Makers of pedestrian gates need a compact geared brushless motor with encoder and driver, which moves the leaf through a link. People force and slam such gates, so the drive must be stronger than it is powerful. When the power fails, a person must be able to push the gate open.

The drive stands on the gate's bracket, with its output axis 30 mm above and parallel to it. Four M6 screws, 35 mm apart across and 28 mm along, enter 6 mm from below. The bracket ends 10 mm ahead of the front screws; beyond it the output may swing below the bracket's top. The link's pin has an M8 thread and runs 30 mm off the axis.

The driver hangs on spacers beside a flat metal wall of the dry cabinet. It takes floating 36 V DC, connected either way round, an RS-485 link, a home switch and a stop loop.

The maker winds, machines and assembles drives. Its suppliers cover moulding, forging, sheet work, sintering, casting, gear cutting, extrusion, stamping, heat treatment, plating and circuit boards.

| Target | Value |
|---|---|
| Volume | 2,000 sets a year |
| Cost of a set | at most 260 euros |
| Output torque | 2.3 N m rated, 7.3 N m peak |
| Output speed | 1,850 degrees a second |
| Link load moved | 5 kg |
| Strength, output torque | 36 N m for a moment |
| Strength at the pin | 320 N in use, 1,200 N for a moment |
| Push along the axis, toward the motor | 100 N |
| Position step | at most 0.02 degrees |
| Lost motion at the output | at most 1 degree |
| Drive without cables | 180 mm long, 100 wide, 80 above the bracket |
| Driver | 160 x 80 x 50 mm |
| Mass of the set | at most 2.5 kg |
| Surroundings | 40 °C; motor IP40 |

## Design

**1. Two load cases: moving and being slammed**

Moving the gate is easy. 5 kg on a 30 mm throw is 5 x 9.81 x 0.03 = 1.5 N m, under the rated 2.3. The slam sizes the metal: 1,200 N x 0.03 m = 36 N m, five times the drive's peak. I size gears, key and bearings for the slam, and the winding for the motion.

**2. Gears in line, in two stages**

- Direct drive fails on length. A rotor that fits under a 30 mm axis height gives about 0.7 N m peak from a 40 mm stack. 7.3 N m would need ten times that length.
- A worm gear puts the motor across the cabinet. Motor and encoder alone take 92 of the 100 mm width.
- One planetary stage of 13:1 in a 39 mm ring needs a sun of 39 / 12 = 3.3 mm, thinner than the 7 mm shaft that carries it.

Two equal planetary stages fit. Each has a 15-tooth sun, three 12-tooth planets and a 39-tooth ring, module 1: 1 + 39/15 = 3.6, together 12.96. At 4,000 rpm the output turns at 309 rpm. With 90% assumed for each stage, 0.22 N m at the motor becomes 0.22 x 12.96 x 0.81 = 2.3 N m, and 0.7 becomes 7.3. The gears can be driven backward and there is no brake, so a gate without power can be pushed open.

**3. One ring for both stages, cut in the housing**

A separate ring would add a part and a press fit. Instead the 60 mm square housing is the ring. It is 42CrMo4 bar, already tempered to 30 HRC, which can still be broached and needs no hardening afterward. One broach cuts teeth for both stages, which serves the cost aim. The 50 mm bores at both ends are wider than the 43.3 mm tooth roots, so the broach runs free. The bracket's M6 threads get steel too.

Suns and planets are hobbed and case-hardened 16MnCr5. In a slam each output planet loads its pin with 36 / (3 x 0.01403) = 855 N. The pin is 3.97 mm thick and the force acts 5.8 mm from its grip in the carrier: about 810 MPa, which calls for hardened dowel pins. The output planets are 10 mm wide. The first ones carry less than a third as much and are 6 mm wide.

The first carrier has no bearing and floats on its gears. Laser-cut spring-steel washers keep the first planets off the aluminium adapter and the output planets off the first carrier.

**4. Holding a slammed crank in a short nose**

The link load acts at the crank's outer face, 24 mm ahead of the front bearing's middle. A 6004 sits there, and a thin 6807 runs round the carrier itself, 12.4 mm behind.

- 6004: 1,200 x 36.4 / 12.4 = 3.5 kN, against 5 kN static.
- 6807: 1,200 x 24 / 12.4 = 2.3 kN, against 3.3 kN.

A second 6004 in place of the 6807 would make the drive 12 mm longer and leave the front load at 3.6 kN, so it gains nothing where the load is highest.

Flange and adapter are milled 6061. In steel they would add about 0.2 kg, most of the mass margin. The flange's wall round the 6807 is only 1.5 mm, but it lies inside the steel housing.

The crank is 7075-T6 on a 20 mm shaft with a 6 x 6 key. The key's flank takes 3,600 N / (11 x 2.5 mm) = 131 MPa. An end screw clamps crank and inner ring against the shaft's shoulder.

**5. A motor under a 30 mm axis height**

The motor is 57 mm across, with four poles and six wound teeth. The rotor is a bonded-magnet sleeve, 26 mm across, on a steel core. At rated torque the shear in the air gap is 0.22 / (2π x 0.013² x 0.04) = 5 kPa, modest for a motor without a fan.

The gap is 0.5 mm, so stator and bearings must share one centre. The smaller end sheets enter turned registers in both bells. The stack is made up by height to 36 ±0.25 mm between the bells, because it spaces the bearing seats, and a wave washer takes up the rest. The bells are die-cast A380: 2,000 of each a year pay for the dies, where milling each hollow from bar would work against the cost aim.

**6. Measuring at the fast end**

An encoder on the output would need 360 / 0.02 / 4 = 4,500 lines. On the motor, 500 lines give 500 x 4 x 12.96 = 25,920 counts a turn, or 0.014 degrees. The optical module and code wheel are bought. Three Hall latches beside the magnet's extension tell which phases to feed at power-up, which an incremental encoder can't.

**7. A driver that cools through the wall**

Six transistors and the rectifier all end 4.5 mm above the board, so one flat wall cools them through an insulating pad. Terminals, capacitors and brake resistors hang on the other side. The rectifier accepts either polarity. A resettable fuse holds 4.1 A at 40 °C, against about 3.3 A rated. Two 33 ohm resistors in parallel take 43² / 16.5 = 112 W during a stop. One 24-way socket brings in the RS-485 link, the home switch and the stop loop, which disables the gate drivers when it opens.

**8. Keeping 13 cores apart**

Five Hall leads and three phase leads leave through separate grommets, each with a lacing knot behind it against pull. Five encoder leads leave by a ribbed plug that goes in one way only. All reach one row of 14 terminals; the spare takes a screen.

**Bought parts**

Bearings, pins, lined bushes, shims, key, end washer, corner washers, magnet sleeve, code wheel, optical module, grommets, wave washer, slot liners, winding wire, encoder cap and plug, ferrules, heat-shrink sleeve, electronic parts and screws.

**Assembly**

1. Gauge and bond the stack, insulate it, wind and varnish.
2. Glue the core to the shaft and the magnet to the core; press on the bearings.
3. Fit grommets, wave washer and Hall board to the rear bell; add stator, rotor and front bell; tighten the tie screws.
4. Screw on the adapter. Press on the pinion with the shaft's tail supported.
5. Press the output shaft, with its pins and 6807, into the flange's 6004.
6. Stand this on its output end. Add shims, planets and housing and tighten the flange screws; then add thrust washer, first carrier, shims, first planets and second thrust washer, with 3 g of grease a stage.
7. Turn the motor into mesh and tighten the four corner screws.
8. Fit key, crank, end washer, end screw and set screw, then the encoder and the wiring.

For service, the corner screws part motor from gearbox, and the encoder's housing unsnaps.

**Check against the brief**

- Volume: the processes are chosen for 2,000 a year.
- Cost: not costed, so the 260 euros stay open until suppliers' prices and our own hours are added up. The broached housing, cast bells, laser-cut washers and bought encoder parts serve it.
- Torque: 2.3 and 7.3 N m by calculation; efficiency and winding heat to be tested.
- Speed: 1,852 degrees a second at 4,000 rpm by calculation; under load to be tested. That point is 92 W at the shaft, below the 99 W that I list for the motor.
- Link load: met by calculation, 1.5 of 2.3 N m.
- 36 N m and 1,200 N: with the load at the crank's face, the bearings hold by calculation. So do the key, at 131 MPa where key and crank yield at 340 or more, and the pins, at 810 of about 2,000 MPa. The output planets' tooth roots see about 428 N / (9.6 x 1 mm x 0.3) = 150 MPa, with 0.3 as form factor; case-hardened teeth bear about 430. The press fits should hold 16 N m against 11 at the second sun and 5 against 3.4 at the pinion, estimates to be tested. A link 10 mm ahead of the crank's face would bring the 6807 to its limit, so the buyer has to be asked how far ahead the link's middle runs. Any further out, and the two bearings must stand wider apart.
- 320 N in use: 0.94 kN on the 6004; life to be tested.
- 100 N toward the motor: met by the layout. The 6004's 0.02 mm press in aluminium resists it first. 40 K of warming takes away most of that, but then the 6807's outer ring comes to rest on the ledge at the end of the housing's teeth, 0.1 mm behind it. Along the axis it takes about a quarter of its static 3.3 kN, 0.8 kN.
- Position step: met, 0.014 degrees.
- Lost motion: to be tested. Tooth and pin play give (0.08 + 0.08) / 14.03 x (1 + 1/3.6) = 0.015 rad, 0.83 degrees.
- Bracket and link: met, four M6 at 35 x 28 mm with 7 mm of thread for 6 mm of screw, the axis 30 mm up and the M8 hole 30 mm off it.
- Drive: met, 163 mm long, 84 wide over the crank's swing, 72 above the bracket.
- Driver: met, 139 x 73 x 42 mm with socket and ferrules.
- Mass: met by estimate, 2.2 kg; to be weighed.
- Pushing open without power: possible; the effort is to be tested.
- 40 °C and IP40: to be tested.

Trade-offs that I accept:

- The position is lost at power-off and needs the home switch.
- The winding has no thermistor, so the controller estimates its heat.
- The fuse is soldered in and can't be swapped on site.

To be changed before release:

- The shunts' ground side is read through the copper pour. It needs its own sense track from the shunts' pads.
- A few capacitor pads lie solid in copper and solder less easily. They need thermal reliefs.
- The encoder housing's mould shuts off at only 1 degree. Those faces need about 3.

design.py (build123d, millimetres) builds the pieces and their assembly, and ends with product, the parts list, where each made piece names the folder of its shop programs. Its other words: bodies: what moves as one, the first standing still; joins: how the copies of a body hold; joints: a tree, each at 0 in the pose drawn; couples: gears, screws, belts and cables; cables: drawn only; order: each copy with the way it comes from, and how far; show: about six seconds of the product at work; stands: false if it is held, hung or bolted down; mounted: what a wall, door or bench holds; planet: wheels on a carrier; part_of: the larger machine; in_place: wound, tied or threaded where it sits; yearly: how many are made in a year; spec: the ratings, loads, sizes and flows of such a product; drives: what moves each axis; tools: tool points with their payload. Part 1 of 2:

FILE: design.py
"""Geared brushless servo axis: 57 mm motor, two planetary stages, crank, optical encoder and driver board."""
from math import acos, ceil, cos, pi, radians, sin, tan

from build123d import *


# Pieces of the drive have Z along the shaft toward the output and Y up; stations (_Z) count from the motor's front face.
LEAD_IN = 0.5
EDGE = 0.3
PITCH = {2.5: 0.45, 3: 0.5, 4: 0.7, 5: 0.8, 6: 1, 8: 1.25}
CLEARANCE = {2.5: 2.9, 3: 3.4, 4: 4.5, 5: 5.5}

# Motor
MOTOR_D = 57
MOTOR_L = 73.6
FRONT_BELL_L = 13.6
SHEET = 0.5
SHEETS = 72  # at nominal gauge: the stack is made up by height, to 36 +-0.25, with sheets more or fewer
END_SHEETS = 4  # at each end, inside the bells
REAR_BELL_L = MOTOR_L - FRONT_BELL_L - SHEETS * SHEET
STACK_L = (SHEETS + 2 * END_SHEETS) * SHEET
STACK_Z = -FRONT_BELL_L - SHEETS * SHEET / 2
REGISTER_D, REGISTER_L = 54, 2.2
BELL_ROOM_D, BELL_FLOOR_D, BELL_FLOOR, BELL_DRAFT, BELL_FILLET = 53, 51.4, 3, 3, 0.8
BEARING_BOSS_D = 26.4
FRONT_BOSS_H, FRONT_SEAT_H, FRONT_TIE_H, FRONT_RIB_H, FRONT_RIB_W = 8, 1, 10.2, 6, 8
REAR_BOSS_H, REAR_SEAT_H, REAR_TIE_H, HALL_LUG_H, HALL_LUG_W = 11.6, 4.1, 6, 12.6, 5.5
FRONT_TIE_BOSS_D, REAR_TIE_BOSS_D = 6.2, 9
FRONT_MOUTH_D, REAR_MOUTH_D = 18, 11  # the rear one centres the encoder
MOTOR_PILOT_D, MOTOR_PILOT_L = 25, 2  # round face of the 57 frame
MOTOR_HOLES = [(19 * cos(radians(a)), 19 * sin(radians(a))) for a in range(0, 360, 90)]  # M4 on a 38 circle
TIE_R = 24
TIE_HOLES = [(TIE_R * cos(radians(a)), TIE_R * sin(radians(a))) for a in (30, 150, 210, 330)]
TIE_L, TIE_SINK_D, TIE_SINK_L, TIE_THREAD_L = 65, 6, 3.2, 6
GROMMET_Z, GROMMET_ANGLE, GROMMET_D, GROMMET_HOLE_D, GROMMET_BORE, GROMMET_RIM = -64.3, 16, 12.4, 8, 4.6, 1.4
GROMMET_THROAT, GROMMET_INSET = 3.3, 1.8
MOTOR_BEARING = dict(bore=8, d=22, width=7, land=12.5)  # 608-2RS, whose seals keep the gears' grease out of the motor
JOURNAL_D = MOTOR_BEARING["bore"] + 0.007  # k5
WAVE_GAP, WAVE_T = 1, 0.25
FRONT_BEARING_Z = -FRONT_SEAT_H - MOTOR_BEARING["width"]
REAR_BEARING_Z = -MOTOR_L + REAR_SEAT_H + WAVE_GAP

# Stator: six teeth with one coil each; sizes along and across a tooth
TEETH, STATOR_BORE, TOOTH_W, SLOT_MOUTH, SLOT_R = 6, 27, 5, 2.4, 0.5
HALF_SLOT = [(15, TOOTH_W / 2), (23.6, TOOTH_W / 2), (23.6, 7.6), (19.6, 8.4)]
INSULATOR_D, INSULATOR_BORE, INSULATOR_T, SKIRT_T, SKIRT_L, SKIRT_PLAY = 50.8, 28.4, 1, 0.85, 3, 0.1
FENCES, FENCE_T, FENCE_W, FENCE_H = (15.3, 23.3), 1.1, 9.6, 3.8
COIL_FROM, COIL_TO, COIL_BUILD, LINER_T = 15.95, 22.65, 3, 0.25  # 5 layers of 11 turns, 0.59 over the enamel
LINK_D, LINK_RADII = 1, (16.8, 17.9, 19, 20.3)  # sleeved coil ends, side by side in one layer

# Rotor
MAGNET_D, CORE_D, CORE_BORE, SENSE_RING_D, SENSE_RING_L, GLUE_GAP = 26, 20, 10, 24, 6, 0.1
PINION_BORE, ENCODER_SHAFT_D, HUB_SHOULDER_D, SHAFT_TAIL_Z = 7, 6, 7.6, -88
SHAFT_FLAT, SHAFT_FLAT_L = 2.5, 6.5  # for the encoder hub's set screw, from the axis

# Hall board
BOARD_T = 1.6
HALL_D, HALL_BORE, HALL_SENSOR_R, HALL_NOTCH_R, HALL_NOTCH_W = 43, 23, 13.7, 16, 6
HALL_ANGLES = (225, 285, 345)  # U, W, V: each 90 electrical degrees past its tooth, as a delta needs
HALL_HOLES = [(17.5, 0), (-17.5, 0)]
HALL_PADS = [(7.2, 15.4), (4.8, 15.4), (2.4, 15.4), (3.6, 17.6), (6, 17.6)]
HALL_THREAD_L, LEAD_RELIEF_R = 5.5, 14.8  # the bearing boss is turned back under the sensors' leads
HALL_STAND_OFF = 2.2
HALL_Z = -MOTOR_L + HALL_LUG_H

# Gearbox
SQUARE, SQUARE_R = 60, 4
ADAPTER_T, HOUSING_L, FLANGE_T, FLANGE_OVERHANG, FLANGE_R = 6.5, 42, 3, 10, 0.5
SPIGOT_D, ADAPTER_SPIGOT_L, FLANGE_SPIGOT_D, FLANGE_SPIGOT_L, PILOT_PLAY = 50, 1.5, 49.92, 17.8, 0.04
ADAPTER_SINK_D, ADAPTER_SINK_L, FLANGE_SINK_D = 7.5, 4.2, 9
CORNER_HOLES = [(35 * cos(radians(a)), 35 * sin(radians(a))) for a in range(45, 360, 90)]  # M5 on the 70 circle of 60 mm gearheads
FLANGE_HOLES = [(23.5 * x, 23.5 * y) for x, y in ((1, 1), (-1, 1), (-1, -1), (1, -1))]  # M4
MOUNT_HOLES = [(17.5 * x, HOUSING_L / 2 + 14 * z) for x in (1, -1) for z in (1, -1)]  # M6 at 35 x 28 in the housing's underside, as (x, z)
CORNER_THREAD_L, FLANGE_THREAD_L, MOUNT_THREAD_L = 10, 9, 7
COLLAR_D, COLLAR_L, LIP_BORE, LIP_T = 47, 2, 37, 1  # round the output bearing, and the lip before it
FLANGE_Z = ADAPTER_T + HOUSING_L
MODULE, PRESSURE_ANGLE, BACKLASH = 1, 20, 0.04
SUN_TEETH, PLANET_TEETH, RING_TEETH, SHIFT, RING_SHIFT = 15, 12, 39, 0.3, 0.9
ORBIT_R = 14.03  # centre distance of the shifted teeth
RING_TIP_D, RING_ROOT_D, TOOTH_CHAMFER = 39, 43.3, 0.5
STAGE_RATIO = 1 + RING_TEETH / SUN_TEETH
PLANET_ANGLES = (0, 120, 240)
PIN_HOLES = [(ORBIT_R * cos(radians(a)), ORBIT_R * sin(radians(a))) for a in PLANET_ANGLES]
PIN_D, PIN_HOLE_D, FIRST_PIN_L, OUTPUT_PIN_L = 3.97, 3.94, 10, 18
PLANET_BORE, BUSH_D, BUSH_WALL, FIRST_BUSH_L, OUTPUT_BUSH_L = 5.5, 5.53, 0.74, 5, 8  # ISO 3547
BUSH_BORE = PLANET_BORE - 2 * BUSH_WALL  # once pressed in: 4.00 to 4.05, so the pin has 0.03 of play at least
FIRST_W, OUTPUT_W, PINION_W, SUN_W = 6, 10, 7, 10.5
END_PLAY = 0.2  # at each of five thrust faces
CARRIER_D, FIRST_CARRIER_T, OUTPUT_CARRIER_T, SUN_STUB_D = 38, 4, 8, 12
THRUST_D, THRUST_BORE, THRUST_T, THRUST_ROOM = 38.4, 18.6, 0.46, 0.5
LUG_R, LUG_TIP_W, LUG_FLANK = 20.9, 0.8, 22.5  # three lugs stand between the ring's teeth, and centre and hold each thrust washer
PLANET_WASHER_D, PLANET_WASHER_BORE, PLANET_WASHER_T = 8, 4.1, 0.3  # DIN 988
FIRST_THRUST_Z = ADAPTER_T + ADAPTER_SPIGOT_L
FIRST_PLANET_Z = FIRST_THRUST_Z + THRUST_ROOM + END_PLAY
FIRST_CARRIER_Z = FIRST_PLANET_Z + FIRST_W + END_PLAY + PLANET_WASHER_T
SUN_Z = FIRST_CARRIER_Z + FIRST_CARRIER_T
SECOND_THRUST_Z = SUN_Z + END_PLAY
OUTPUT_PLANET_Z = SECOND_THRUST_Z + THRUST_ROOM + END_PLAY
OUTPUT_Z = OUTPUT_PLANET_Z + OUTPUT_W + END_PLAY + PLANET_WASHER_T
PINION_Z = FIRST_PLANET_Z + FIRST_W - PINION_W - 2 * END_PLAY
RING_FROM, RING_TO = ADAPTER_SPIGOT_L + 0.1, 24  # from the housing's rear face

# Output: 36 N m at the crank pin put 3.5 kN on the output bearing and 2.3 kN on the carrier's
OUTPUT_BEARING = dict(bore=20, d=42, width=12, land=27)  # 6004-2RS, 5 kN static
CARRIER_BEARING = dict(bore=35, d=47, width=7, land=38.6)  # 6807-2RS, 3.3 kN static
OUTPUT_SEAT_D = OUTPUT_BEARING["d"] - 0.02  # N7
OUTPUT_JOURNAL_D, CARRIER_JOURNAL_D, CRANK_SEAT_D = OUTPUT_BEARING["bore"] + 0.01, CARRIER_BEARING["bore"] + 0.01, OUTPUT_BEARING["bore"] - 0.02  # k5, k5, g6
SHOULDER_D = 23
LIP_Z = FLANGE_Z + FLANGE_T + COLLAR_L - LIP_T
OUTPUT_BEARING_Z = LIP_Z - OUTPUT_BEARING["width"]
KEY_W, KEY_L, KEY_SEAT, KEYWAY_TOP = 6, 14, 6.5, 12.8  # DIN 6885, from the axis

# Crank
CRANK_D, CRANK_T, CRANK_SHOULDER, CRANK_THROW, CRANK_NOSE_D, CRANK_ROOT_R = 36, 16, 19, 30, 24, 3.5
CRANK_ANGLE = -4
CRANK_BOSS_D, CRANK_BOSS_L, SET_SCREW_L = 24, 2, 5
END_WASHER_D, END_WASHER_T, END_RECESS_D, END_SINK_D, END_THREAD_L = 25, 3.5, 27, 11.2, 10
END_DRAW = 0.3  # the shaft ends short of the washer, so that the screw clamps crank and bearing against its shoulder
CRANK_Z = LIP_Z + CRANK_BOSS_L
OUTPUT_L = CRANK_Z + CRANK_T - END_WASHER_T - END_DRAW - OUTPUT_Z
KEY_AT = OUTPUT_L - KEY_L / 2

# Encoder, in the outline of the HEDS-5500 kit
ENCODER_W, ENCODER_TOP, ENCODER_L, ENCODER_R, ENCODER_WALL, BASE_T, MOULD_DRAFT = 30, 26.2, 18, 2, 1.2, 2.8, 1
ENCODER_HOLES = [(19.05 / 2, 0), (-19.05 / 2, 0)]  # M2.5 on the 19.05 circle of kit encoders
BASE_BORE, BASE_SPIGOT_D, BASE_SPIGOT_L, CAP_HOLE_D = 8.6, REAR_MOUTH_D - 0.1, 1.5, 8
RIM_T, RIM_H, RIM_PLAY, RIM_END, RIM_CORNER = 1, 1.5, 0.1, 3, (8.3, 23.3)  # locates the housing at its round end and its two corners
HOOK_Y, HOOK_W, HOOK_T, HOOK_BARB, HOOK_DROP, HOOK_PLAY, EAR_W, EAR_OUT = 12, 5, 1, 0.4, 1.4, 0.15, 9.4, 2.6
READER_HOLES, READER_HOLE_D = [(10.45, 15.75), (-10.45, 15.75)], 2.7  # HEDS-9140: M2.5 through the base into the bell
READER_PINS, READER_RECESS_D, ALIGN_PIN_D, ALIGN_PIN_H = [(8.64, 12.85), (-8.64, 12.85)], 2.44, 2.36, 0.6  # HEDS-9140: its aligning recesses
READER_W, READER_BODY_W, READER_FROM, READER_TO, READER_EARS = 26.7, 15.2, 8.8, 20.5, (13.3, 18.6)  # HEDS-9140
READER_H, READER_GAP, PIN_H = 10.2, 1.8, 5  # HEDS-9140
WHEEL_D, WHEEL_BORE, WHEEL_T, WHEEL_H = 25.4, 8, 0.2, 3.8
HUB_D, HUB_L, HUB_SPIGOT_L = 13, 7, 0.8
PLUG_W, PLUG_T, PLUG_L, HEADER_PITCH = 15, 5.6, 9.5, 2.54
PLUG_RIB, PLUG_RIB_PITCH = 1.2, 12  # two ribs run in notches of the housing; turned round, they meet the base
HUB_SEAT_Z = HUB_SPIGOT_L - WHEEL_T - WHEEL_H - BASE_T - MOTOR_L
COVER_L = ENCODER_L - BASE_T

# Driver board: X along it toward the motor, Y toward the transistors, Z out of the side that faces the heat sink
DRIVER_L, DRIVER_W = 135, 68
DRIVER_MOUNTS = [(-48, -28.5), (34.5, -27.5), (48.5, 22.5), (63, 12)]
DRIVER_SMALL_HOLES = [(-61.5, 30), (33.5, 22)]
TEST_PADS = [(62.7, -2), (65.8, -5.3), (59.6, -5.3), (62.7, -8.5), (62.7, -13)]
FET_X = [x + dx for x in (-35.5, -8.75, 18) for dx in (-5.6, 5.6)]
FET_PAD_Y, FET_TAB_Y, FET_W, FET_L, FET_BODY_L, FET_H, FET_TAB_T = 31, 14, 10, 14, 8.6, 4.5, 1.3  # TO-220
FUSE_AT, FUSE_D, FUSE_T, FUSE_LIFT, FUSE_PADS = (26, -12.5), 23, 3, 1, [(14.3, 11.5), (24.5, 11.5)]
SHUNT_X, SHUNT_Y = (21, 28), (0.5, 11.5)
BRIDGE_X, BRIDGE_PAD_Y, BRIDGE_W, BRIDGE_L, BRIDGE_T, BRIDGE_LIFT = 49.5, -9.5, 21.5, 18, 3.5, 1  # GBU
REGULATOR_AT = (58.5, 27.2)  # TO-263-5
TERMINAL_PITCH, TERMINAL_Y, TERMINAL_DEPTH, TERMINAL_H, TERMINAL_ENTRY, TERMINAL_WELL = 5, -28, 9, 12, 4.5, 3.5
TERMINAL_X = [-36.5 + TERMINAL_PITCH * k for k in range(14)]
FERRULE_D, FERRULE_L, FERRULE_TUBE_D, FERRULE_TUBE_L = 4.2, 6, 2, 7
SOCKET_AT, SOCKET_ROWS = (-61.3, 6), 12
SUPPLY_AT, SUPPLY_PITCH = (63.3, -24.2), 3.96
CAPACITORS, CAPACITOR_D, CAPACITOR_L, CAPACITOR_PITCH = [(47.3, 2.3), (-48.7, 3.5)], 18, 35.5, 7.5
BRAKE_RESISTORS, BRAKE_SIZE, BRAKE_PITCH = [(-7.5, 2), (3.5, 2)], (9, 13, 25), 5
FET_PADS = [[(x + k * HEADER_PITCH, FET_PAD_Y) for k in (-1, 0, 1)] for x in FET_X]
BRIDGE_PADS = [(BRIDGE_X + k * HEADER_PITCH, BRIDGE_PAD_Y) for k in (3, 1, -1, -3)]
SOCKET_PADS = [(SOCKET_AT[0] + side * HEADER_PITCH / 2, SOCKET_AT[1] + ((SOCKET_ROWS - 1) / 2 - k) * HEADER_PITCH) for k in range(SOCKET_ROWS) for side in (1, -1)]
SUPPLY_PADS = [(SUPPLY_AT[0], SUPPLY_AT[1] + (1.5 - k) * SUPPLY_PITCH) for k in range(4)]
CAPACITOR_PADS = [[(x, y + side * CAPACITOR_PITCH / 2) for side in (1, -1)] for x, y in CAPACITORS]
BRAKE_PADS = [[(x, y + side * BRAKE_PITCH / 2) for side in (1, -1)] for x, y in BRAKE_RESISTORS]
SHUNT_PADS = [[(x, y) for y in SHUNT_Y] for x in SHUNT_X]
TERMINAL_PADS = [(x, TERMINAL_Y) for x in TERMINAL_X]
LEAD_HOLE = dict(fet=1.1, bridge=1.5, socket=1, supply=1.7, capacitor=1.1, shunt=1.3, brake=1.1, fuse=1.2, terminal=1.3, sensor=0.6, wire=1)

# Harness
THIN_D, PHASE_D, JACKET_D, SLEEVE_WALL = 0.9, 1.5, 5.4, 0.3
SLEEVE_AT, SLEEVE_DIP = (-0.8, -94, 58), 18
SLEEVE_ROWS = [(0, 0, -8, 6.7), (-0.9, -6, -16, 7.9), (-2.2, -12, -26, 9.6), (-4.6, -19, -24, 14.4), (-7.6, -26, -25, 18.5),
               (-15, -40, -28, 20), (-23, -55, -29, 20), (-31, -69, -31, 19), (-37.5, -79, -34, 12.6)]  # x, y, heading, diameter
SEAM_ROW, SEAM_STEP = 2, 0.5

# Places
DRIVE = Plane((0, 0, SQUARE / 2), x_dir=(-1, 0, 0), z_dir=(0, 1, 0)).location
FLIP = Rot(0, 180, 0)
ENCODER = DRIVE * Pos(0, 0, -MOTOR_L - BASE_T) * FLIP
DRIVER = Pos(-98.5, -26, 41) * Rot(0, 0, 28) * Rot(0, -4, 0) * Rot(-28.5, 0, 0)
SLEEVE = Pos(SLEEVE_AT) * Rot(SLEEVE_DIP, 0, 0)
CARRIER_ANGLE = CRANK_ANGLE * STAGE_RATIO
ROTOR_ANGLE = CARRIER_ANGLE * STAGE_RATIO
ON_FLOOR = (Align.CENTER, Align.CENTER, Align.MIN)


def at(z, turn=0):
    return DRIVE * Pos(0, 0, z) * Rot(0, 0, turn)


def planet_places(z, carrier_angle):
    return [at(z, carrier_angle + a) * Pos(ORBIT_R, 0) * Rot(0, 0, -carrier_angle * RING_TEETH / PLANET_TEETH) for a in PLANET_ANGLES]


# Sketches and holes that several pieces share

def section(points):
    """Half section of a round piece, as (radius, z)."""
    with BuildSketch(Plane.XZ) as sketch:
        Polygon(*points, align=None)
    return sketch.sketch


def ring_section(d, bore, length, outer=EDGE, inner=EDGE):
    with BuildSketch(Plane.XZ) as sketch:
        with Locations((bore / 2, 0)):
            Rectangle((d - bore) / 2, length, align=Align.MIN)
        if outer:
            chamfer(sketch.vertices().group_by(Axis.X)[-1], outer)
        if inner:
            chamfer(sketch.vertices().group_by(Axis.X)[0], inner)
    return sketch.sketch


def drill_depth(d, thread):
    return thread + 2 * PITCH[d]


def tapped_hole(d, thread):
    """A blind thread going down from z = 0, with its tap drill's run-out and point."""
    core, depth = (d - PITCH[d]) / 2, drill_depth(d, thread)
    with BuildPart() as part:
        revolve(section([(0, 0), (d / 2, 0), (d / 2, -thread), (core, -thread), (core, -depth), (0, -depth - core * tan(radians(31)))]), Axis.Z)
    return part.part


def tip_d(teeth):
    return MODULE * (teeth + 2 + 2 * SHIFT)


def flank(teeth, shift, thinner, low, high, steps=6):
    """An involute flank from radius low to high, as (radius, angle from the tooth's middle)."""
    alpha = radians(PRESSURE_ANGLE)
    base = MODULE * teeth / 2 * cos(alpha)
    half = (pi / 2 + 2 * shift * tan(alpha) - thinner / MODULE) / teeth + tan(alpha) - alpha
    start = max(low, base)
    radii = [start + (high - start) * (k / steps) ** 1.5 for k in range(steps + 1)]
    return [(r, half - tan(acos(base / r)) + acos(base / r)) for r in radii]


def toothed(teeth, side, root=None):
    """An outline with a tooth on +X; root is where a fillet under the flank meets the root circle."""
    polar = lambda r, a: (r * cos(a), r * sin(a))
    step, foot = 2 * pi / teeth, root or side[0]
    with BuildSketch() as sketch:
        with BuildLine():
            for middle in (k * step for k in range(teeth)):
                for way in (-1, 1):
                    Spline(*[polar(r, middle + way * a) for r, a in side])
                    if root:
                        TangentArc(polar(side[0][0], middle + way * side[0][1]), polar(root[0], middle + way * root[1]), tangent=polar(-1, middle + way * side[0][1]))
                ThreePointArc(*[polar(side[-1][0], middle + way * side[-1][1]) for way in (-1, 0, 1)])
                ThreePointArc(*[polar(foot[0], middle + a) for a in (foot[1], step / 2, step - foot[1])])
        make_face()
    return sketch.sketch


def gear_outline(teeth):
    root = tip_d(teeth) / 2 - 2.25 * MODULE
    return toothed(teeth, flank(teeth, SHIFT, BACKLASH, root, tip_d(teeth) / 2), (root, 0.85 * pi / teeth))


def ring_flank():
    return flank(RING_TEETH, RING_SHIFT, -BACKLASH, RING_TIP_D / 2, RING_ROOT_D / 2)


def slot_outline(inset=0):
    """The winding room between the teeth at 0 and 60 degrees."""
    mirrored = [Vector(u, -v).rotate(Axis.Z, 360 / TEETH) for u, v in reversed(HALF_SLOT)]
    shoe = HALF_SLOT[0][0]
    with BuildSketch() as sketch:
        Polygon((shoe, shoe * tan(pi / TEETH)), *HALF_SLOT, *[(p.X, p.Y) for p in mirrored], align=None)
        if inset:
            offset(amount=-inset, kind=Kind.INTERSECTION)
        if inset < SLOT_R:
            fillet(sketch.vertices(), SLOT_R - inset)
    return sketch.sketch


def slot_mouth(width):
    with BuildSketch() as sketch:
        with PolarLocations(16, 1, 180 / TEETH):
            Rectangle(7, width)
    return sketch.sketch


def encoder_outline(inset=0):
    with BuildSketch() as sketch:
        r, top = ENCODER_W / 2 - inset, ENCODER_TOP - inset
        with BuildLine():
            Polyline((r, 0), (r, top), (-r, top), (-r, 0))
            ThreePointArc((-r, 0), (0, -r), (r, 0))
        make_face()
        fillet(sketch.vertices().group_by(Axis.Y)[-1], max(ENCODER_R - inset, 0.8))
    return sketch.sketch


# Motor

def bell_wall(length, z):
    """The radius of a bell's drafted inner wall."""
    return (BELL_FLOOR_D + (BELL_ROOM_D - BELL_FLOOR_D) * (z - BELL_FLOOR) / (length - BELL_FLOOR)) / 2


def bell_room(length, tie_boss_d, tie_h):
    """The hollow of a die-cast bell, less its tie bosses; the outer face is z = 0."""
    with BuildPart() as part:
        with Locations((0, 0, BELL_FLOOR)):
            Cone(BELL_FLOOR_D / 2, bell_wall(length, length + 1), length + 1 - BELL_FLOOR, align=ON_FLOOR, rotation=(0, 0, -90))
        fillet(part.edges().group_by(Axis.Z)[0], BELL_FILLET)
        with BuildSketch(Plane.XY.offset(tie_h)):
            for x, y in TIE_HOLES:
                SlotCenterPoint((1.2 * x, 1.2 * y), (x, y), tie_boss_d)
        extrude(amount=-tie_h, taper=-BELL_DRAFT, mode=Mode.SUBTRACT)
    return part.part


def bell_boss(outline, height):
    """A drafted boss on a bell's floor, with a fillet at its foot."""
    with BuildPart() as part:
        Cylinder(MOTOR_D, BELL_FLOOR, align=ON_FLOOR)
        extrude(Pos(0, 0, height) * outline, amount=1 - height, taper=-BELL_DRAFT)
        fillet(part.edges(Select.NEW), BELL_FILLET)
    return part.part


def front_bell_room():
    with BuildSketch() as boss:
        Circle(BEARING_BOSS_D / 2)
    with BuildPart() as part:
        add(bell_room(FRONT_BELL_L, FRONT_TIE_BOSS_D, FRONT_TIE_H))
        add(bell_boss(boss.sketch, FRONT_BOSS_H), mode=Mode.SUBTRACT)
        for turn in (0, 90):
            with BuildSketch() as rib:
                SlotCenterToCenter(MOTOR_D, FRONT_RIB_W, rotation=turn)
            add(bell_boss(rib.sketch, FRONT_RIB_H), mode=Mode.SUBTRACT)
    return part.part


def rear_bell_room():
    with BuildSketch() as boss:
        Circle(BEARING_BOSS_D / 2)
        SlotCenterToCenter(2 * HALL_HOLES[0][0], HALL_LUG_W)
        fillet(boss.vertices().filter_by(lambda v: abs(v.X) < BEARING_BOSS_D / 2), 2)
    with BuildPart() as part:
        add(bell_room(REAR_BELL_L, REAR_TIE_BOSS_D, REAR_TIE_H))
        add(bell_boss(boss.sketch, HALL_LUG_H), mode=Mode.SUBTRACT)
    return part.part


def register(length):
    r = REGISTER_D / 2
    return [(r + EDGE, length), (r, length - EDGE), (r, length - REGISTER_L)]


def bearing_seat(top, floor, mouth_d):
    r = MOTOR_BEARING["d"] / 2
    return [(r + LEAD_IN, top), (r, top - LEAD_IN), (r, floor), (mouth_d / 2, floor)]


def make_front_bell():
    pilot = (MOTOR_PILOT_D - PILOT_PLAY) / 2
    with BuildPart() as part:
        revolve(section([(0, -MOTOR_PILOT_L), (pilot - EDGE, -MOTOR_PILOT_L), (pilot, EDGE - MOTOR_PILOT_L), (pilot, 0), (MOTOR_D / 2 - EDGE, 0),
                         (MOTOR_D / 2, EDGE), (MOTOR_D / 2, FRONT_BELL_L), *register(FRONT_BELL_L), (0, FRONT_BELL_L - REGISTER_L)]), Axis.Z)
        add(front_bell_room(), mode=Mode.SUBTRACT)
        revolve(section([(0, FRONT_BOSS_H), *bearing_seat(FRONT_BOSS_H, FRONT_SEAT_H, FRONT_MOUTH_D), (FRONT_MOUTH_D / 2, -MOTOR_PILOT_L), (0, -MOTOR_PILOT_L)]), Axis.Z, mode=Mode.SUBTRACT)
        with Locations(*MOTOR_HOLES):
            Hole(4 / 2)
        with Locations(*[(x, y, FRONT_TIE_H) for x, y in TIE_HOLES]):
            add(tapped_hole(3, TIE_THREAD_L), mode=Mode.SUBTRACT)
    return part.part


def make_rear_bell():
    with BuildPart() as part:
        revolve(section([(0, 0), (MOTOR_D / 2 - LEAD_IN, 0), (MOTOR_D / 2, LEAD_IN), (MOTOR_D / 2, REAR_BELL_L), *register(REAR_BELL_L), (0, REAR_BELL_L - REGISTER_L)]), Axis.Z)
        add(rear_bell_room(), mode=Mode.SUBTRACT)
        revolve(section([(0, HALL_LUG_H), (LEAD_RELIEF_R, HALL_LUG_H), (LEAD_RELIEF_R, REAR_BOSS_H), *bearing_seat(REAR_BOSS_H, REAR_SEAT_H, REAR_MOUTH_D),
                         (REAR_MOUTH_D / 2, EDGE), (REAR_MOUTH_D / 2 + EDGE, 0), (0, 0)]), Axis.Z, mode=Mode.SUBTRACT)
        with Locations(*[Pos(x, y) * FLIP for x, y in TIE_HOLES]):
            CounterBoreHole(CLEARANCE[3] / 2, TIE_SINK_D / 2, TIE_SINK_L, REAR_BELL_L)
        with Locations(*ENCODER_HOLES, *READER_HOLES):
            Hole(2.5 / 2)
        with Locations(*[(x, y, HALL_LUG_H) for x, y in HALL_HOLES]):
            add(tapped_hole(2.5, HALL_THREAD_L), mode=Mode.SUBTRACT)
        with Locations(*[Pos(0, 0, GROMMET_Z + MOTOR_L) * Rot(0, 0, side * GROMMET_ANGLE) * Pos(0, MOTOR_D / 2) * Rot(-90, 0, 0) for side in (1, -1)]):
            Hole(GROMMET_HOLE_D / 2, 5)
    return part.part


def make_lamination(d=MOTOR_D):
    with BuildPart() as part:
        with BuildSketch():
            Circle(d / 2)
            Circle(STATOR_BORE / 2, mode=Mode.SUBTRACT)
            with PolarLocations(0, TEETH):
                add(slot_outline(), mode=Mode.SUBTRACT)
                add(slot_mouth(SLOT_MOUTH), mode=Mode.SUBTRACT)
            with PolarLocations(TIE_R, TEETH, 180 / TEETH):
                Circle(CLEARANCE[3] / 2, mode=Mode.SUBTRACT)
        extrude(amount=SHEET)
    return part.part


def make_end_lamination():
    return make_lamination(REGISTER_D - PILOT_PLAY)


def make_insulator():
    with BuildPart() as part:
        with BuildSketch():
            Circle(INSULATOR_D / 2)
            Circle(INSULATOR_BORE / 2, mode=Mode.SUBTRACT)
            with PolarLocations(TIE_R + 2, TEETH, 180 / TEETH):
                SlotCenterToCenter(4, 4, mode=Mode.SUBTRACT)
        extrude(amount=INSULATOR_T)
        with BuildSketch():
            with PolarLocations(0, TEETH):
                add(slot_outline(SKIRT_PLAY))
        extrude(amount=-SKIRT_L)
        with BuildSketch():
            with PolarLocations(0, TEETH):
                add(slot_outline(SKIRT_PLAY + SKIRT_T))
                add(slot_mouth(SLOT_MOUTH))
        extrude(amount=SKIRT_L, both=True, mode=Mode.SUBTRACT)
        with BuildSketch(Plane.XY.offset(INSULATOR_T)):
            for r in FENCES:
                with PolarLocations(r, TEETH):
                    Rectangle(FENCE_T, FENCE_W)
        extrude(amount=FENCE_H, taper=MOULD_DRAFT)
    return part.part


def make_slot_liner():
    with BuildPart() as part:
        with BuildSketch():
            add(slot_outline(0.02))
            add(slot_outline(0.02 + LINER_T), mode=Mode.SUBTRACT)
            add(slot_mouth(SLOT_MOUTH), mode=Mode.SUBTRACT)
        extrude(amount=STACK_L / 2 - SKIRT_L - 0.05, both=True)
    return part.part


def make_coil():
    width, length = TOOTH_W + 2 * (SKIRT_PLAY + SKIRT_T) + 0.04, STACK_L + 2 * INSULATOR_T + 0.6
    with BuildPart() as part:
        with BuildSketch(Plane.YZ.offset(COIL_FROM)):
            RectangleRounded(width + 2 * COIL_BUILD, length + 2 * COIL_BUILD, COIL_BUILD + 0.3)
            RectangleRounded(width, length, 0.3, mode=Mode.SUBTRACT)
        extrude(amount=COIL_TO - COIL_FROM)
    return part.part


# Steps of the motor shaft, from the encoder's end: diameter, from, to
SHAFT_STEPS = [(ENCODER_SHAFT_D - 0.02, SHAFT_TAIL_Z, HUB_SEAT_Z),
               (HUB_SHOULDER_D, HUB_SEAT_Z, REAR_BEARING_Z - 1 - LEAD_IN),
               (JOURNAL_D, REAR_BEARING_Z - 1, REAR_BEARING_Z + MOTOR_BEARING["width"]),
               (CORE_BORE - 0.03, REAR_BEARING_Z + MOTOR_BEARING["width"], STACK_Z + STACK_L / 2),
               (CORE_BORE + 1.5, STACK_Z + STACK_L / 2, FRONT_BEARING_Z),
               (JOURNAL_D, FRONT_BEARING_Z, PINION_Z),
               (PINION_BORE + 0.025, PINION_Z, PINION_Z + PINION_W - 0.2)]
HUB_SHOULDER, CORE_STEP, CORE_COLLAR = 1, 3, 4  # among the steps


def shaft_profile(stock=0):
    points = []
    for k, (d, start, end) in enumerate(SHAFT_STEPS):
        r = d / 2 + stock * (k not in (HUB_SHOULDER, CORE_COLLAR))
        points += [(r - EDGE, start), (r, start + EDGE)] if k in (0, CORE_STEP) else [(r, start)]
        points += [(r, end - EDGE), (r - EDGE, end)] if k > CORE_COLLAR else [(r, end)]
    return points


def make_motor_shaft():
    with BuildPart() as part:
        revolve(section([(0, SHAFT_TAIL_Z), *shaft_profile(), (0, SHAFT_STEPS[-1][2])]), Axis.Z)
        with Locations((0, -SHAFT_FLAT, SHAFT_TAIL_Z)):
            Box(ENCODER_SHAFT_D, 1, SHAFT_FLAT_L, align=(Align.CENTER, Align.MAX, Align.MIN), mode=Mode.SUBTRACT)
    return part.part


def make_rotor_core():
    with BuildPart() as part:
        revolve(ring_section(CORE_D - GLUE_GAP, CORE_BORE, STACK_L, LEAD_IN), Axis.Z)
    return part.part


def make_magnet():
    with BuildPart() as part:
        Cylinder(MAGNET_D / 2, STACK_L, align=ON_FLOOR)
        with Locations((0, 0, -SENSE_RING_L)):
            Cylinder(SENSE_RING_D / 2, SENSE_RING_L, align=ON_FLOOR)
        Hole(CORE_D / 2)
    return part.part


def make_wave_washer():
    rise = (WAVE_GAP - WAVE_T) / 2 + 0.1
    wave = lambda r: Edge.make_spline([Vector(r * cos(radians(a)), r * sin(radians(a)), rise * cos(radians(3 * a)) - WAVE_T / 2) for a in range(0, 360, 10)], periodic=True)
    with BuildPart() as part:
        add(Solid.extrude(Face.make_surface_from_curves(wave(8.8), wave(10.8)), (0, 0, WAVE_T)))
    return part.part


def make_grommet():
    r, outside, inside = GROMMET_D / 2, MOTOR_D / 2, bell_wall(REAR_BELL_L, GROMMET_Z + MOTOR_L)
    with BuildPart() as wall:
        lean = bell_wall(REAR_BELL_L, GROMMET_Z + MOTOR_L + r) - inside
        revolve(section([(inside - lean, -r), (outside, -r), (outside, r), (inside + lean, r)]), Axis.Z)
        Cylinder(GROMMET_HOLE_D / 2, 2 * MOTOR_D, rotation=(90, 0, 0), mode=Mode.SUBTRACT)
    with BuildPart() as part:
        with BuildSketch() as half:
            Polygon((GROMMET_THROAT / 2, inside), (GROMMET_THROAT / 2, inside - GROMMET_INSET), (r - 1, inside - GROMMET_INSET), (r - 1, inside + 1), (r - 0.1, inside + 1),
                    (r - 0.1, outside + GROMMET_RIM), (GROMMET_BORE / 2, outside + GROMMET_RIM), align=None)
            fillet(half.vertices().group_by(Axis.Y)[-1], 1)
        revolve(axis=Axis.Y)
        add(wall.part, mode=Mode.SUBTRACT)
    return part.part


def sensor_pads(angle):
    """Supply, ground and output of an SS41F: from left to right on its chamfered face, which looks at the rotor."""
    return [tuple(Vector(HALL_SENSOR_R, k * HEADER_PITCH / 2).rotate(Axis.Z, angle))[:2] for k in (1, 0, -1)]


def hall_outline():
    with BuildSketch() as sketch:
        Circle(HALL_D / 2)
        Circle(HALL_BORE / 2, mode=Mode.SUBTRACT)
        with PolarLocations(HALL_NOTCH_R + HALL_NOTCH_W, 1, 90 + GROMMET_ANGLE):
            SlotOverall(2 * HALL_NOTCH_W, HALL_NOTCH_W, mode=Mode.SUBTRACT)
    return sketch.sketch


def make_hall_board():
    with BuildPart() as part:
        extrude(hall_outline(), amount=BOARD_T)
        with Locations(*HALL_HOLES):
            Hole(2.7 / 2)
        with Locations(*HALL_PADS):
            Hole(LEAD_HOLE["wire"] / 2)
        with Locations(*[pad for a in HALL_ANGLES for pad in sensor_pads(a)]):
            Hole(LEAD_HOLE["sensor"] / 2)
    return part.part


def make_hall_sensor():
    with BuildPart() as part:
        with Locations((0, 0, HALL_STAND_OFF)):
            Box(1.5, 4, 3, align=ON_FLOOR)
        chamfer(part.edges().filter_by(Axis.Z).group_by(Axis.X)[0], 0.6)
        with Locations(*[(0, k * HEADER_PITCH / 2, -BOARD_T - 0.3) for k in (-1, 0, 1)]):
            Cylinder(0.25, BOARD_T + HALL_STAND_OFF + 0.4, align=ON_FLOOR)
    return part.part


# Gearbox

def make_adapter():
    top = ADAPTER_T + ADAPTER_SPIGOT_L
    with BuildPart() as part:
        with BuildSketch():
            RectangleRounded(SQUARE, SQUARE, SQUARE_R)
        extrude(amount=ADAPTER_T)
        Cylinder((SPIGOT_D - PILOT_PLAY) / 2, top, align=ON_FLOOR)
        chamfer(part.edges().group_by(Axis.Z)[-1], EDGE)
        with Locations(FLIP):
            CounterSinkHole(MOTOR_PILOT_D / 2, MOTOR_PILOT_D / 2 + LEAD_IN, counter_sink_angle=90)
        with Locations(*[(x, y, top) for x, y in MOTOR_HOLES]):
            CounterBoreHole(CLEARANCE[4] / 2, ADAPTER_SINK_D / 2, ADAPTER_SINK_L)
        with Locations(*CORNER_HOLES):
            Hole(CLEARANCE[5] / 2)
    return part.part


def make_gear_housing():
    r, tip = SPIGOT_D / 2, RING_TIP_D / 2
    with BuildPart() as part:
        with BuildSketch():
            RectangleRounded(SQUARE, SQUARE, SQUARE_R)
            add(toothed(RING_TEETH, ring_flank()), mode=Mode.SUBTRACT)
        extrude(amount=HOUSING_L)
        revolve(section([(0, 0), (r + EDGE, 0), (r, EDGE), (r, RING_FROM), (0, RING_FROM)]), Axis.Z, mode=Mode.SUBTRACT)
        revolve(section([(0, RING_TO), (r, RING_TO), (r, HOUSING_L - LEAD_IN), (r + LEAD_IN, HOUSING_L), (0, HOUSING_L)]), Axis.Z, mode=Mode.SUBTRACT)
        with Locations(Pos(0, 0, RING_TO), Pos(0, 0, RING_FROM) * FLIP):
            CounterSinkHole(tip - TOOTH_CHAMFER, tip + TOOTH_CHAMFER, counter_sink_angle=90)
        with Locations(*[Pos(x, y) * FLIP for x, y in CORNER_HOLES]):
            add(tapped_hole(5, CORNER_THREAD_L), mode=Mode.SUBTRACT)
        with Locations(*[(x, y, HOUSING_L) for x, y in FLANGE_HOLES]):
            add(tapped_hole(4, FLANGE_THREAD_L), mode=Mode.SUBTRACT)
        with Locations(*[Pos(x, -SQUARE / 2, z) * Rot(90, 0, 0) for x, z in MOUNT_HOLES]):
            add(tapped_hole(6, MOUNT_THREAD_L), mode=Mode.SUBTRACT)
    return part.part


def flange_outline():
    with BuildSketch() as sketch:
        with Locations((FLANGE_OVERHANG / 2, 0)):
            RectangleRounded(SQUARE + FLANGE_OVERHANG, SQUARE, FLANGE_R)
    return sketch.sketch


# Bores of the output flange, from the gear side: diameter, and where each ends
FLANGE_BORES = [(CARRIER_BEARING["d"], OUTPUT_Z + CARRIER_BEARING["width"] + END_PLAY - FLANGE_Z), (OUTPUT_SEAT_D, LIP_Z - FLANGE_Z), (LIP_BORE, FLANGE_T + COLLAR_L)]


def make_output_flange():
    (carrier_d, step), (seat_d, lip), (_, top) = FLANGE_BORES
    with BuildPart() as part:
        extrude(flange_outline(), amount=FLANGE_T)
        Cylinder(COLLAR_D / 2, top, align=ON_FLOOR)
        with Locations((0, 0, -FLANGE_SPIGOT_L)):
            Cylinder(FLANGE_SPIGOT_D / 2, FLANGE_SPIGOT_L, align=ON_FLOOR)
        chamfer(part.edges().group_by(Axis.Z)[0] + part.edges().group_by(Axis.Z)[-1], LEAD_IN)
        revolve(section([(0, -FLANGE_SPIGOT_L), (carrier_d / 2 + EDGE, -FLANGE_SPIGOT_L), (carrier_d / 2, EDGE - FLANGE_SPIGOT_L), (carrier_d / 2, step), (seat_d / 2 + LEAD_IN, step),
                         (seat_d / 2, step + LEAD_IN), (seat_d / 2, lip), (LIP_BORE / 2, lip), (LIP_BORE / 2, top), (0, top)]), Axis.Z, mode=Mode.SUBTRACT)
        with Locations(*[(x, y, FLANGE_T) for x, y in FLANGE_HOLES]):
            CounterSinkHole(CLEARANCE[4] / 2, FLANGE_SINK_D / 2, counter_sink_angle=90)
    return part.part


def tooth_chamfer(teeth, z, way):
    """What is turned off a gear blank's rim at its face z, as a lead-in for the teeth; way points into the gear."""
    r = tip_d(teeth) / 2
    return section([(r - TOOTH_CHAMFER, z), (r + TOOTH_CHAMFER, z), (r + TOOTH_CHAMFER, z + 2 * way * TOOTH_CHAMFER)])


def make_gear(teeth, width, bore):
    with BuildPart() as part:
        extrude(gear_outline(teeth), amount=width)
        for z, way in ((0, 1), (width, -1)):
            revolve(tooth_chamfer(teeth, z, way), Axis.Z, mode=Mode.SUBTRACT)
        with Locations(Pos(0, 0, width), FLIP):
            CounterSinkHole(bore / 2, bore / 2 + EDGE, counter_sink_angle=90)
    return part.part


def make_pinion():
    return make_gear(SUN_TEETH, PINION_W, PINION_BORE)


def make_first_planet():
    return make_gear(PLANET_TEETH, FIRST_W, PLANET_BORE)


def make_output_planet():
    return make_gear(PLANET_TEETH, OUTPUT_W, PLANET_BORE)


SUN_SEAT_D, SUN_STUB_L, SUN_BORE = SUN_STUB_D + 0.06, FIRST_CARRIER_T - 0.1, 5


def make_second_sun():
    with BuildPart() as part:
        extrude(gear_outline(SUN_TEETH), amount=SUN_W)
        revolve(tooth_chamfer(SUN_TEETH, SUN_W, -1), Axis.Z, mode=Mode.SUBTRACT)
        with Locations((0, 0, -SUN_STUB_L)):
            Cylinder(SUN_SEAT_D / 2, SUN_STUB_L, align=ON_FLOOR)
        chamfer(part.edges().group_by(Axis.Z)[0], EDGE)
        Hole(SUN_BORE / 2)
    return part.part


def make_first_carrier():
    with BuildPart() as part:
        revolve(ring_section(CARRIER_D, SUN_STUB_D, FIRST_CARRIER_T), Axis.Z)
        with Locations(*[Pos(x, y) * FLIP for x, y in PIN_HOLES]):
            CounterSinkHole(PIN_HOLE_D / 2, PIN_HOLE_D / 2 + EDGE, counter_sink_angle=90)
    return part.part


# Seats of the output shaft, from the planet face: diameter, from, to
OUTPUT_SEATS = [(CARRIER_JOURNAL_D, 0, CARRIER_BEARING["width"]), (OUTPUT_JOURNAL_D, OUTPUT_BEARING_Z - OUTPUT_Z, LIP_Z - OUTPUT_Z), (CRANK_SEAT_D, LIP_Z - OUTPUT_Z, OUTPUT_L)]


def output_profile(stock=0):
    (carrier, _, collar), (journal, shoulder, boss), (end, _, _) = [(d / 2 + stock, start, to) for d, start, to in OUTPUT_SEATS]
    return [(end - LEAD_IN, OUTPUT_L), (end, OUTPUT_L - LEAD_IN), (end, boss + EDGE), (journal, boss), (journal, shoulder), (SHOULDER_D / 2, shoulder), (SHOULDER_D / 2, OUTPUT_CARRIER_T),
            (CARRIER_D / 2, OUTPUT_CARRIER_T), (CARRIER_D / 2, collar), (carrier, collar), (carrier, EDGE), (carrier - EDGE, 0)]


def make_output_shaft():
    with BuildPart() as part:
        revolve(section([(0, OUTPUT_L), *output_profile(), (0, 0)]), Axis.Z)
        with BuildSketch(Plane.XZ.offset(KEY_SEAT)):
            with Locations((0, OUTPUT_L)):
                SlotOverall(2 * KEY_L, KEY_W, rotation=90)
        extrude(amount=KEY_W, mode=Mode.SUBTRACT)
        with Locations((0, 0, OUTPUT_L)):
            add(tapped_hole(5, END_THREAD_L), mode=Mode.SUBTRACT)
        with Locations(*[Pos(x, y) * FLIP for x, y in PIN_HOLES]):
            CounterSinkHole(PIN_HOLE_D / 2, PIN_HOLE_D / 2 + EDGE, counter_sink_angle=90)
    return part.part


def thrust_outline():
    lug_l = LUG_R - THRUST_D / 2 + 1
    with BuildSketch() as sketch:
        Circle(THRUST_D / 2)
        with PolarLocations(LUG_R - lug_l / 2, 3):
            Trapezoid(LUG_TIP_W + 2 * lug_l * tan(radians(LUG_FLANK)), lug_l, 90 - LUG_FLANK, rotation=-90)
    return sketch.sketch


def make_thrust_washer():
    with BuildPart() as part:
        extrude(thrust_outline(), amount=THRUST_T, dir=(0, 0, 1))
        Hole(THRUST_BORE / 2)
    return part.part


def crank_outline():
    r, nose = CRANK_D / 2, CRANK_NOSE_D / 2
    with BuildSketch() as sketch:
        with BuildLine():
            for side in (1, -1):
                Polyline((0, side * r), (CRANK_SHOULDER, side * r), (CRANK_SHOULDER, side * nose), (CRANK_THROW, side * nose))
            ThreePointArc((0, r), (-r, 0), (0, -r))
            ThreePointArc((CRANK_THROW, nose), (CRANK_THROW + nose, 0), (CRANK_THROW, -nose))
        make_face()
        for y, radius in ((nose, CRANK_ROOT_R), (r, 1)):
            fillet([v for v in sketch.vertices() if abs(v.X - CRANK_SHOULDER) + abs(abs(v.Y) - y) < 0.01], radius)
    return sketch.sketch


def make_crank():
    r = OUTPUT_BEARING["bore"] / 2
    with BuildPart() as part:
        extrude(crank_outline(), amount=CRANK_T, dir=(0, 0, 1))
        with Locations((0, 0, -CRANK_BOSS_L)):
            Cylinder(CRANK_BOSS_D / 2, CRANK_BOSS_L, align=ON_FLOOR)
            Box(KEY_W, KEYWAY_TOP, CRANK_BOSS_L + CRANK_T, align=(Align.CENTER, Align.MAX, Align.MIN), mode=Mode.SUBTRACT)
        with Locations((0, 0, CRANK_T)):
            CounterBoreHole(r, END_RECESS_D / 2, END_WASHER_T)
        with Locations(Pos(0, 0, -CRANK_BOSS_L) * FLIP):
            CounterSinkHole(r, r + LEAD_IN, counter_sink_angle=90)
        with Locations((CRANK_THROW, 0)):
            Hole(8 / 2)  # M8 for the link's pin
        with Locations(Pos(0, -CRANK_D / 2, CRANK_T / 2) * Rot(90, 0, 0)):
            Hole(4 / 2, CRANK_D / 2 - KEYWAY_TOP)  # M4 for the set screw
    return part.part


# Encoder: z = 0 is the joint between base and housing, and Z points away from the motor

def make_encoder_base():
    side = ENCODER_W / 2
    with BuildPart() as part:
        with BuildSketch():
            add(encoder_outline())
            with Locations((0, HOOK_Y)):
                RectangleRounded(ENCODER_W + 2 * EAR_OUT, EAR_W, 1)
            Circle(BASE_BORE / 2, mode=Mode.SUBTRACT)
            with Locations(*ENCODER_HOLES, *READER_HOLES):
                Circle(CLEARANCE[2.5] / 2, mode=Mode.SUBTRACT)
            with Locations((side - 0.8, HOOK_Y), (0.8 - side, HOOK_Y)):
                Rectangle(1.7, HOOK_W + 0.2, mode=Mode.SUBTRACT)
        extrude(amount=-BASE_T)
        with BuildSketch(Plane.XY.offset(-BASE_T)):
            with Locations((side, HOOK_Y), (-side, HOOK_Y)):
                Rectangle(2, HOOK_W + 0.2)
        extrude(amount=BASE_T - HOOK_DROP + HOOK_PLAY, mode=Mode.SUBTRACT)
        with BuildSketch():
            with Locations((0, ENCODER_TOP - ENCODER_WALL / 2)):
                Rectangle(PLUG_W, ENCODER_WALL)
        extrude(amount=PIN_H - PLUG_T / 2 - 0.2)
        with BuildSketch():
            add(encoder_outline(ENCODER_WALL + RIM_PLAY))
            add(encoder_outline(ENCODER_WALL + RIM_PLAY + RIM_T), mode=Mode.SUBTRACT)
            with Locations((0, RIM_END)):
                Rectangle(ENCODER_W, RIM_CORNER[1] - RIM_END, align=(Align.CENTER, Align.MIN), mode=Mode.SUBTRACT)
                Rectangle(2 * RIM_CORNER[0], ENCODER_TOP, align=(Align.CENTER, Align.MIN), mode=Mode.SUBTRACT)
        extrude(amount=RIM_H)
        with Locations(*READER_PINS):
            Cylinder(ALIGN_PIN_D / 2, ALIGN_PIN_H, align=ON_FLOOR)
        with BuildSketch(Plane.XY.offset(-BASE_T)):
            Circle(BASE_SPIGOT_D / 2)
            Circle(BASE_BORE / 2, mode=Mode.SUBTRACT)
        extrude(amount=-BASE_SPIGOT_L)
    return part.part

def encoder_room():
    with BuildPart() as part:
        extrude(encoder_outline(ENCODER_WALL), amount=COVER_L - ENCODER_WALL, dir=(0, 0, 1), taper=MOULD_DRAFT)
        fillet(part.edges().group_by(Axis.Z)[-1], 0.5)
        with BuildSketch():
            with Locations((0, ENCODER_TOP)):
                Rectangle(PLUG_W + 0.6, 4 * ENCODER_WALL)
        extrude(amount=PIN_H + PLUG_T / 2 + 0.2, taper=MOULD_DRAFT)
        with BuildSketch():
            with Locations((0, ENCODER_TOP)), GridLocations(PLUG_RIB_PITCH, 1, 2, 1):
                Rectangle(PLUG_RIB + 0.8, 4 * ENCODER_WALL)
        extrude(amount=PIN_H + PLUG_T / 2 + PLUG_RIB + 0.2, taper=MOULD_DRAFT)
    return part.part


def make_encoder_housing():
    side = ENCODER_W / 2
    with BuildPart() as part:
        extrude(encoder_outline(), amount=COVER_L, dir=(0, 0, 1), taper=MOULD_DRAFT)
        fillet(part.edges().group_by(Axis.Z)[-1], 1)
        add(encoder_room(), mode=Mode.SUBTRACT)
        with Locations((0, 0, COVER_L)):
            Hole(CAP_HOLE_D / 2, ENCODER_WALL)
        for way in (1, -1):
            with BuildSketch(Plane.XZ.offset(-HOOK_Y)):
                hook = [(side - HOOK_T, 0), (side, 0), (side, -HOOK_DROP), (side + HOOK_BARB, -HOOK_DROP), (side + HOOK_BARB, -HOOK_DROP - 0.3), (side - 0.05, 0.1 - BASE_T), (side - HOOK_T, 0.1 - BASE_T)]
                Polygon(*[(way * x, z) for x, z in hook], align=None)
            extrude(amount=HOOK_W / 2, both=True)
    return part.part


def make_encoder_cap():
    r, barb = CAP_HOLE_D / 2, -ENCODER_WALL
    with BuildPart() as part:
        revolve(section([(0, 0.7), (r + 0.6, 0.7), (r + 1, 0), (r, 0), (r, barb), (r + 0.3, barb), (r - 0.3, -2.5), (r - 0.7, -2.5), (r - 0.7, -0.5), (0, -0.5)]), Axis.Z)
        with Locations((0, 0, 0.2)):
            Box(6, 1, 1, align=ON_FLOOR, mode=Mode.SUBTRACT)
    return part.part


def make_encoder_hub():
    with BuildPart() as part:
        Cylinder(HUB_D / 2, HUB_L, align=ON_FLOOR)
        with Locations((0, 0, -HUB_SPIGOT_L)):
            Cylinder((WHEEL_BORE - PILOT_PLAY) / 2, HUB_SPIGOT_L, align=ON_FLOOR)
        with Locations(Pos(0, 0, -HUB_SPIGOT_L) * FLIP):
            CounterSinkHole(ENCODER_SHAFT_D / 2, ENCODER_SHAFT_D / 2 + EDGE, counter_sink_angle=90)
        with Locations(Pos(0, -HUB_D / 2, HUB_L / 2) * Rot(90, 0, 0)):
            Hole(3 / 2, HUB_D / 2)
    return part.part


def make_code_wheel():
    with BuildPart() as part:
        Cylinder(WHEEL_D / 2, WHEEL_T, align=ON_FLOOR)
        Hole(WHEEL_BORE / 2)
    return part.part


def make_optical_module():
    ear, body, (ear_from, ear_to) = READER_W / 2, READER_BODY_W / 2, READER_EARS
    with BuildPart() as part:
        with BuildSketch():
            Polygon((0, READER_FROM), (body, READER_FROM), (ear, ear_from), (ear, ear_to), (body, ear_to), (body, READER_TO), (0, READER_TO), align=None)
            mirror(about=Plane.YZ)
        extrude(amount=READER_H, dir=(0, 0, 1))
        with Locations(*[Pos(p) * FLIP for p in READER_PINS]):
            Hole(READER_RECESS_D / 2, ALIGN_PIN_H + 0.25)
        with Locations((0, 0, WHEEL_H + WHEEL_T / 2)):
            Box(ENCODER_W, WHEEL_D + 2, READER_GAP, mode=Mode.SUBTRACT)
        with Locations(*READER_HOLES):
            Hole(READER_HOLE_D / 2)
        with Locations(*[(k * HEADER_PITCH, READER_TO + 3, PIN_H) for k in range(-2, 3)]):
            Box(0.64, 6, 0.64)
    return part.part


def make_encoder_plug():
    with BuildPart() as part:
        Box(PLUG_W, PLUG_L, PLUG_T, align=(Align.CENTER, Align.MIN, Align.CENTER))
        chamfer(part.edges().filter_by(Axis.Y).group_by(Axis.Z)[-1], 0.6)
        with Locations((0, 0, PLUG_T / 2)), GridLocations(PLUG_RIB_PITCH, 1, 2, 1):
            Box(PLUG_RIB, PLUG_L, PLUG_RIB, align=(Align.CENTER, Align.MIN, Align.MIN))
        with Locations(*[(k * HEADER_PITCH, 3, 0) for k in range(-2, 3)]):
            Box(0.6, 6.2, 0.6, mode=Mode.SUBTRACT)
        with Locations(*[(k * HEADER_PITCH, PLUG_L, 0) for k in range(-2, 3)]):
            Box(1.8, 5, 2.4, mode=Mode.SUBTRACT)
    return part.part


# Driver board and its large parts; parts on the upper side stand on z = 0, those underneath hang from it

def make_driver_board():
    holes = [(3.2, DRIVER_MOUNTS), (2.2, DRIVER_SMALL_HOLES), (LEAD_HOLE["fet"], sum(FET_PADS, [])), (LEAD_HOLE["bridge"], BRIDGE_PADS), (LEAD_HOLE["socket"], SOCKET_PADS),
             (LEAD_HOLE["supply"], SUPPLY_PADS), (LEAD_HOLE["capacitor"], sum(CAPACITOR_PADS, [])), (LEAD_HOLE["shunt"], sum(SHUNT_PADS, [])), (LEAD_HOLE["fuse"], FUSE_PADS),
             (LEAD_HOLE["brake"], sum(BRAKE_PADS, [])), (LEAD_HOLE["terminal"], TERMINAL_PADS), (LEAD_HOLE["wire"], TEST_PADS)]
    with BuildPart() as part:
        with BuildSketch():
            Rectangle(DRIVER_L, DRIVER_W)
            for d, places in holes:
                with Locations(*places):
                    Circle(d / 2, mode=Mode.SUBTRACT)
        extrude(amount=BOARD_T)
    return part.part


def bent_lead(points, d):
    with BuildPart() as part:
        with BuildLine() as path:
            FilletPolyline(*points, radius=d)
        with BuildSketch(Plane(path.line @ 0, z_dir=path.line % 0)):
            Circle(d / 2)
        sweep(path=path.line)
    return part.part


LEAD_END = -BOARD_T - 1


def make_transistor():
    with BuildPart() as part:
        with Locations((0, FET_L - FET_BODY_L / 2 + 0.4)):
            Box(FET_W, FET_BODY_L + 0.8, FET_H, align=ON_FLOOR)
        add(make_transistor_tab(), mode=Mode.SUBTRACT)
        with GridLocations(2 * HEADER_PITCH, 1, 2, 1):
            add(make_transistor_lead(), mode=Mode.SUBTRACT)
    return part.part


def make_transistor_lead():
    reach = FET_PAD_Y - FET_TAB_Y
    return bent_lead([(0, FET_L - 2, 1.9), (0, reach, 1.9), (0, reach, LEAD_END)], 0.9)


def make_transistor_tab():
    with BuildPart() as part:
        with BuildSketch(Plane.XY.offset(FET_H - FET_TAB_T)):
            Rectangle(FET_W, FET_L - FET_BODY_L, align=(Align.CENTER, Align.MIN))
            Rectangle(FET_W - 1.2, FET_L - 1, align=(Align.CENTER, Align.MIN))
            with Locations((0, 2.8)):
                Circle(3.6 / 2, mode=Mode.SUBTRACT)
                with GridLocations(FET_W, 1, 2, 1):
                    Rectangle(1.2, 2, mode=Mode.SUBTRACT)
            with Locations((0, 6.2)):
                Rectangle(3.4, 0.7, mode=Mode.SUBTRACT)  # keys the tab to the body
        extrude(amount=FET_TAB_T)
        with Locations((0, FET_L - 2, 1.2)):
            Box(2, 1.5, 2.5, align=ON_FLOOR)
        add(make_transistor_lead())
    return part.part


def make_fuse_leads():
    z = FUSE_LIFT + FUSE_T / 2
    (x0, y), (x1, _) = [(px - FUSE_AT[0], py - FUSE_AT[1]) for px, py in FUSE_PADS]
    return bent_lead([(x0, y, LEAD_END), (x0, y, z), (x0, 8, z), (x1, -2, z), (x1, y, z), (x1, y, LEAD_END)], 1)


def make_fuse():
    with BuildPart() as part:
        with Locations((0, 0, FUSE_LIFT)):
            Cylinder(FUSE_D / 2, FUSE_T, align=ON_FLOOR)
        fillet(part.edges().filter_by(GeomType.CIRCLE), 0.9)
        ridge = Plane((0, 2, FUSE_LIFT + FUSE_T - 0.5), x_dir=(-1, 0.8, 0))  # over the upper lead
        with BuildSketch(ridge):
            SlotCenterPoint((3.2, 0), (7.2, 0), 1.9)
            split(bisect_by=Plane.XZ)
        revolve(axis=Axis(ridge.origin, ridge.x_dir))
        add(make_fuse_leads(), mode=Mode.SUBTRACT)
    return part.part


def make_shunt():
    return bent_lead([(0, SHUNT_Y[0], LEAD_END), (0, SHUNT_Y[0], 2.5), (0, SHUNT_Y[1], 2.5), (0, SHUNT_Y[1], LEAD_END)], 1.1)


def make_rectifier_lead():
    z = BRIDGE_LIFT + BRIDGE_T / 2
    with BuildPart() as part:
        with Locations((0, -5, z)):
            Box(3, 1.5, 1.5)
        add(bent_lead([(0, -5, z), (0, 0, z), (0, 0, LEAD_END)], 1.3))
    return part.part


def make_rectifier():
    with BuildPart() as part:
        with BuildSketch(Plane.XY.offset(BRIDGE_LIFT)) as body:
            with Locations((0, -3.5 - BRIDGE_L / 2)):
                Rectangle(BRIDGE_W, BRIDGE_L)
            chamfer(body.vertices().group_by(Axis.Y)[0].sort_by(Axis.X)[-1], 3)
        extrude(amount=BRIDGE_T)
        chamfer(part.edges().group_by(Axis.Z)[-1], EDGE)
        with Locations((0, -13.5, BRIDGE_LIFT + BRIDGE_T)):
            CounterBoreHole(3.5 / 2, 3, 0.3)
            with GridLocations(14, 1, 2, 1):
                Hole(1.2, 0.15)
        with Locations(*[(x - BRIDGE_X, 0) for x, _ in BRIDGE_PADS]):
            add(make_rectifier_lead(), mode=Mode.SUBTRACT)
    return part.part
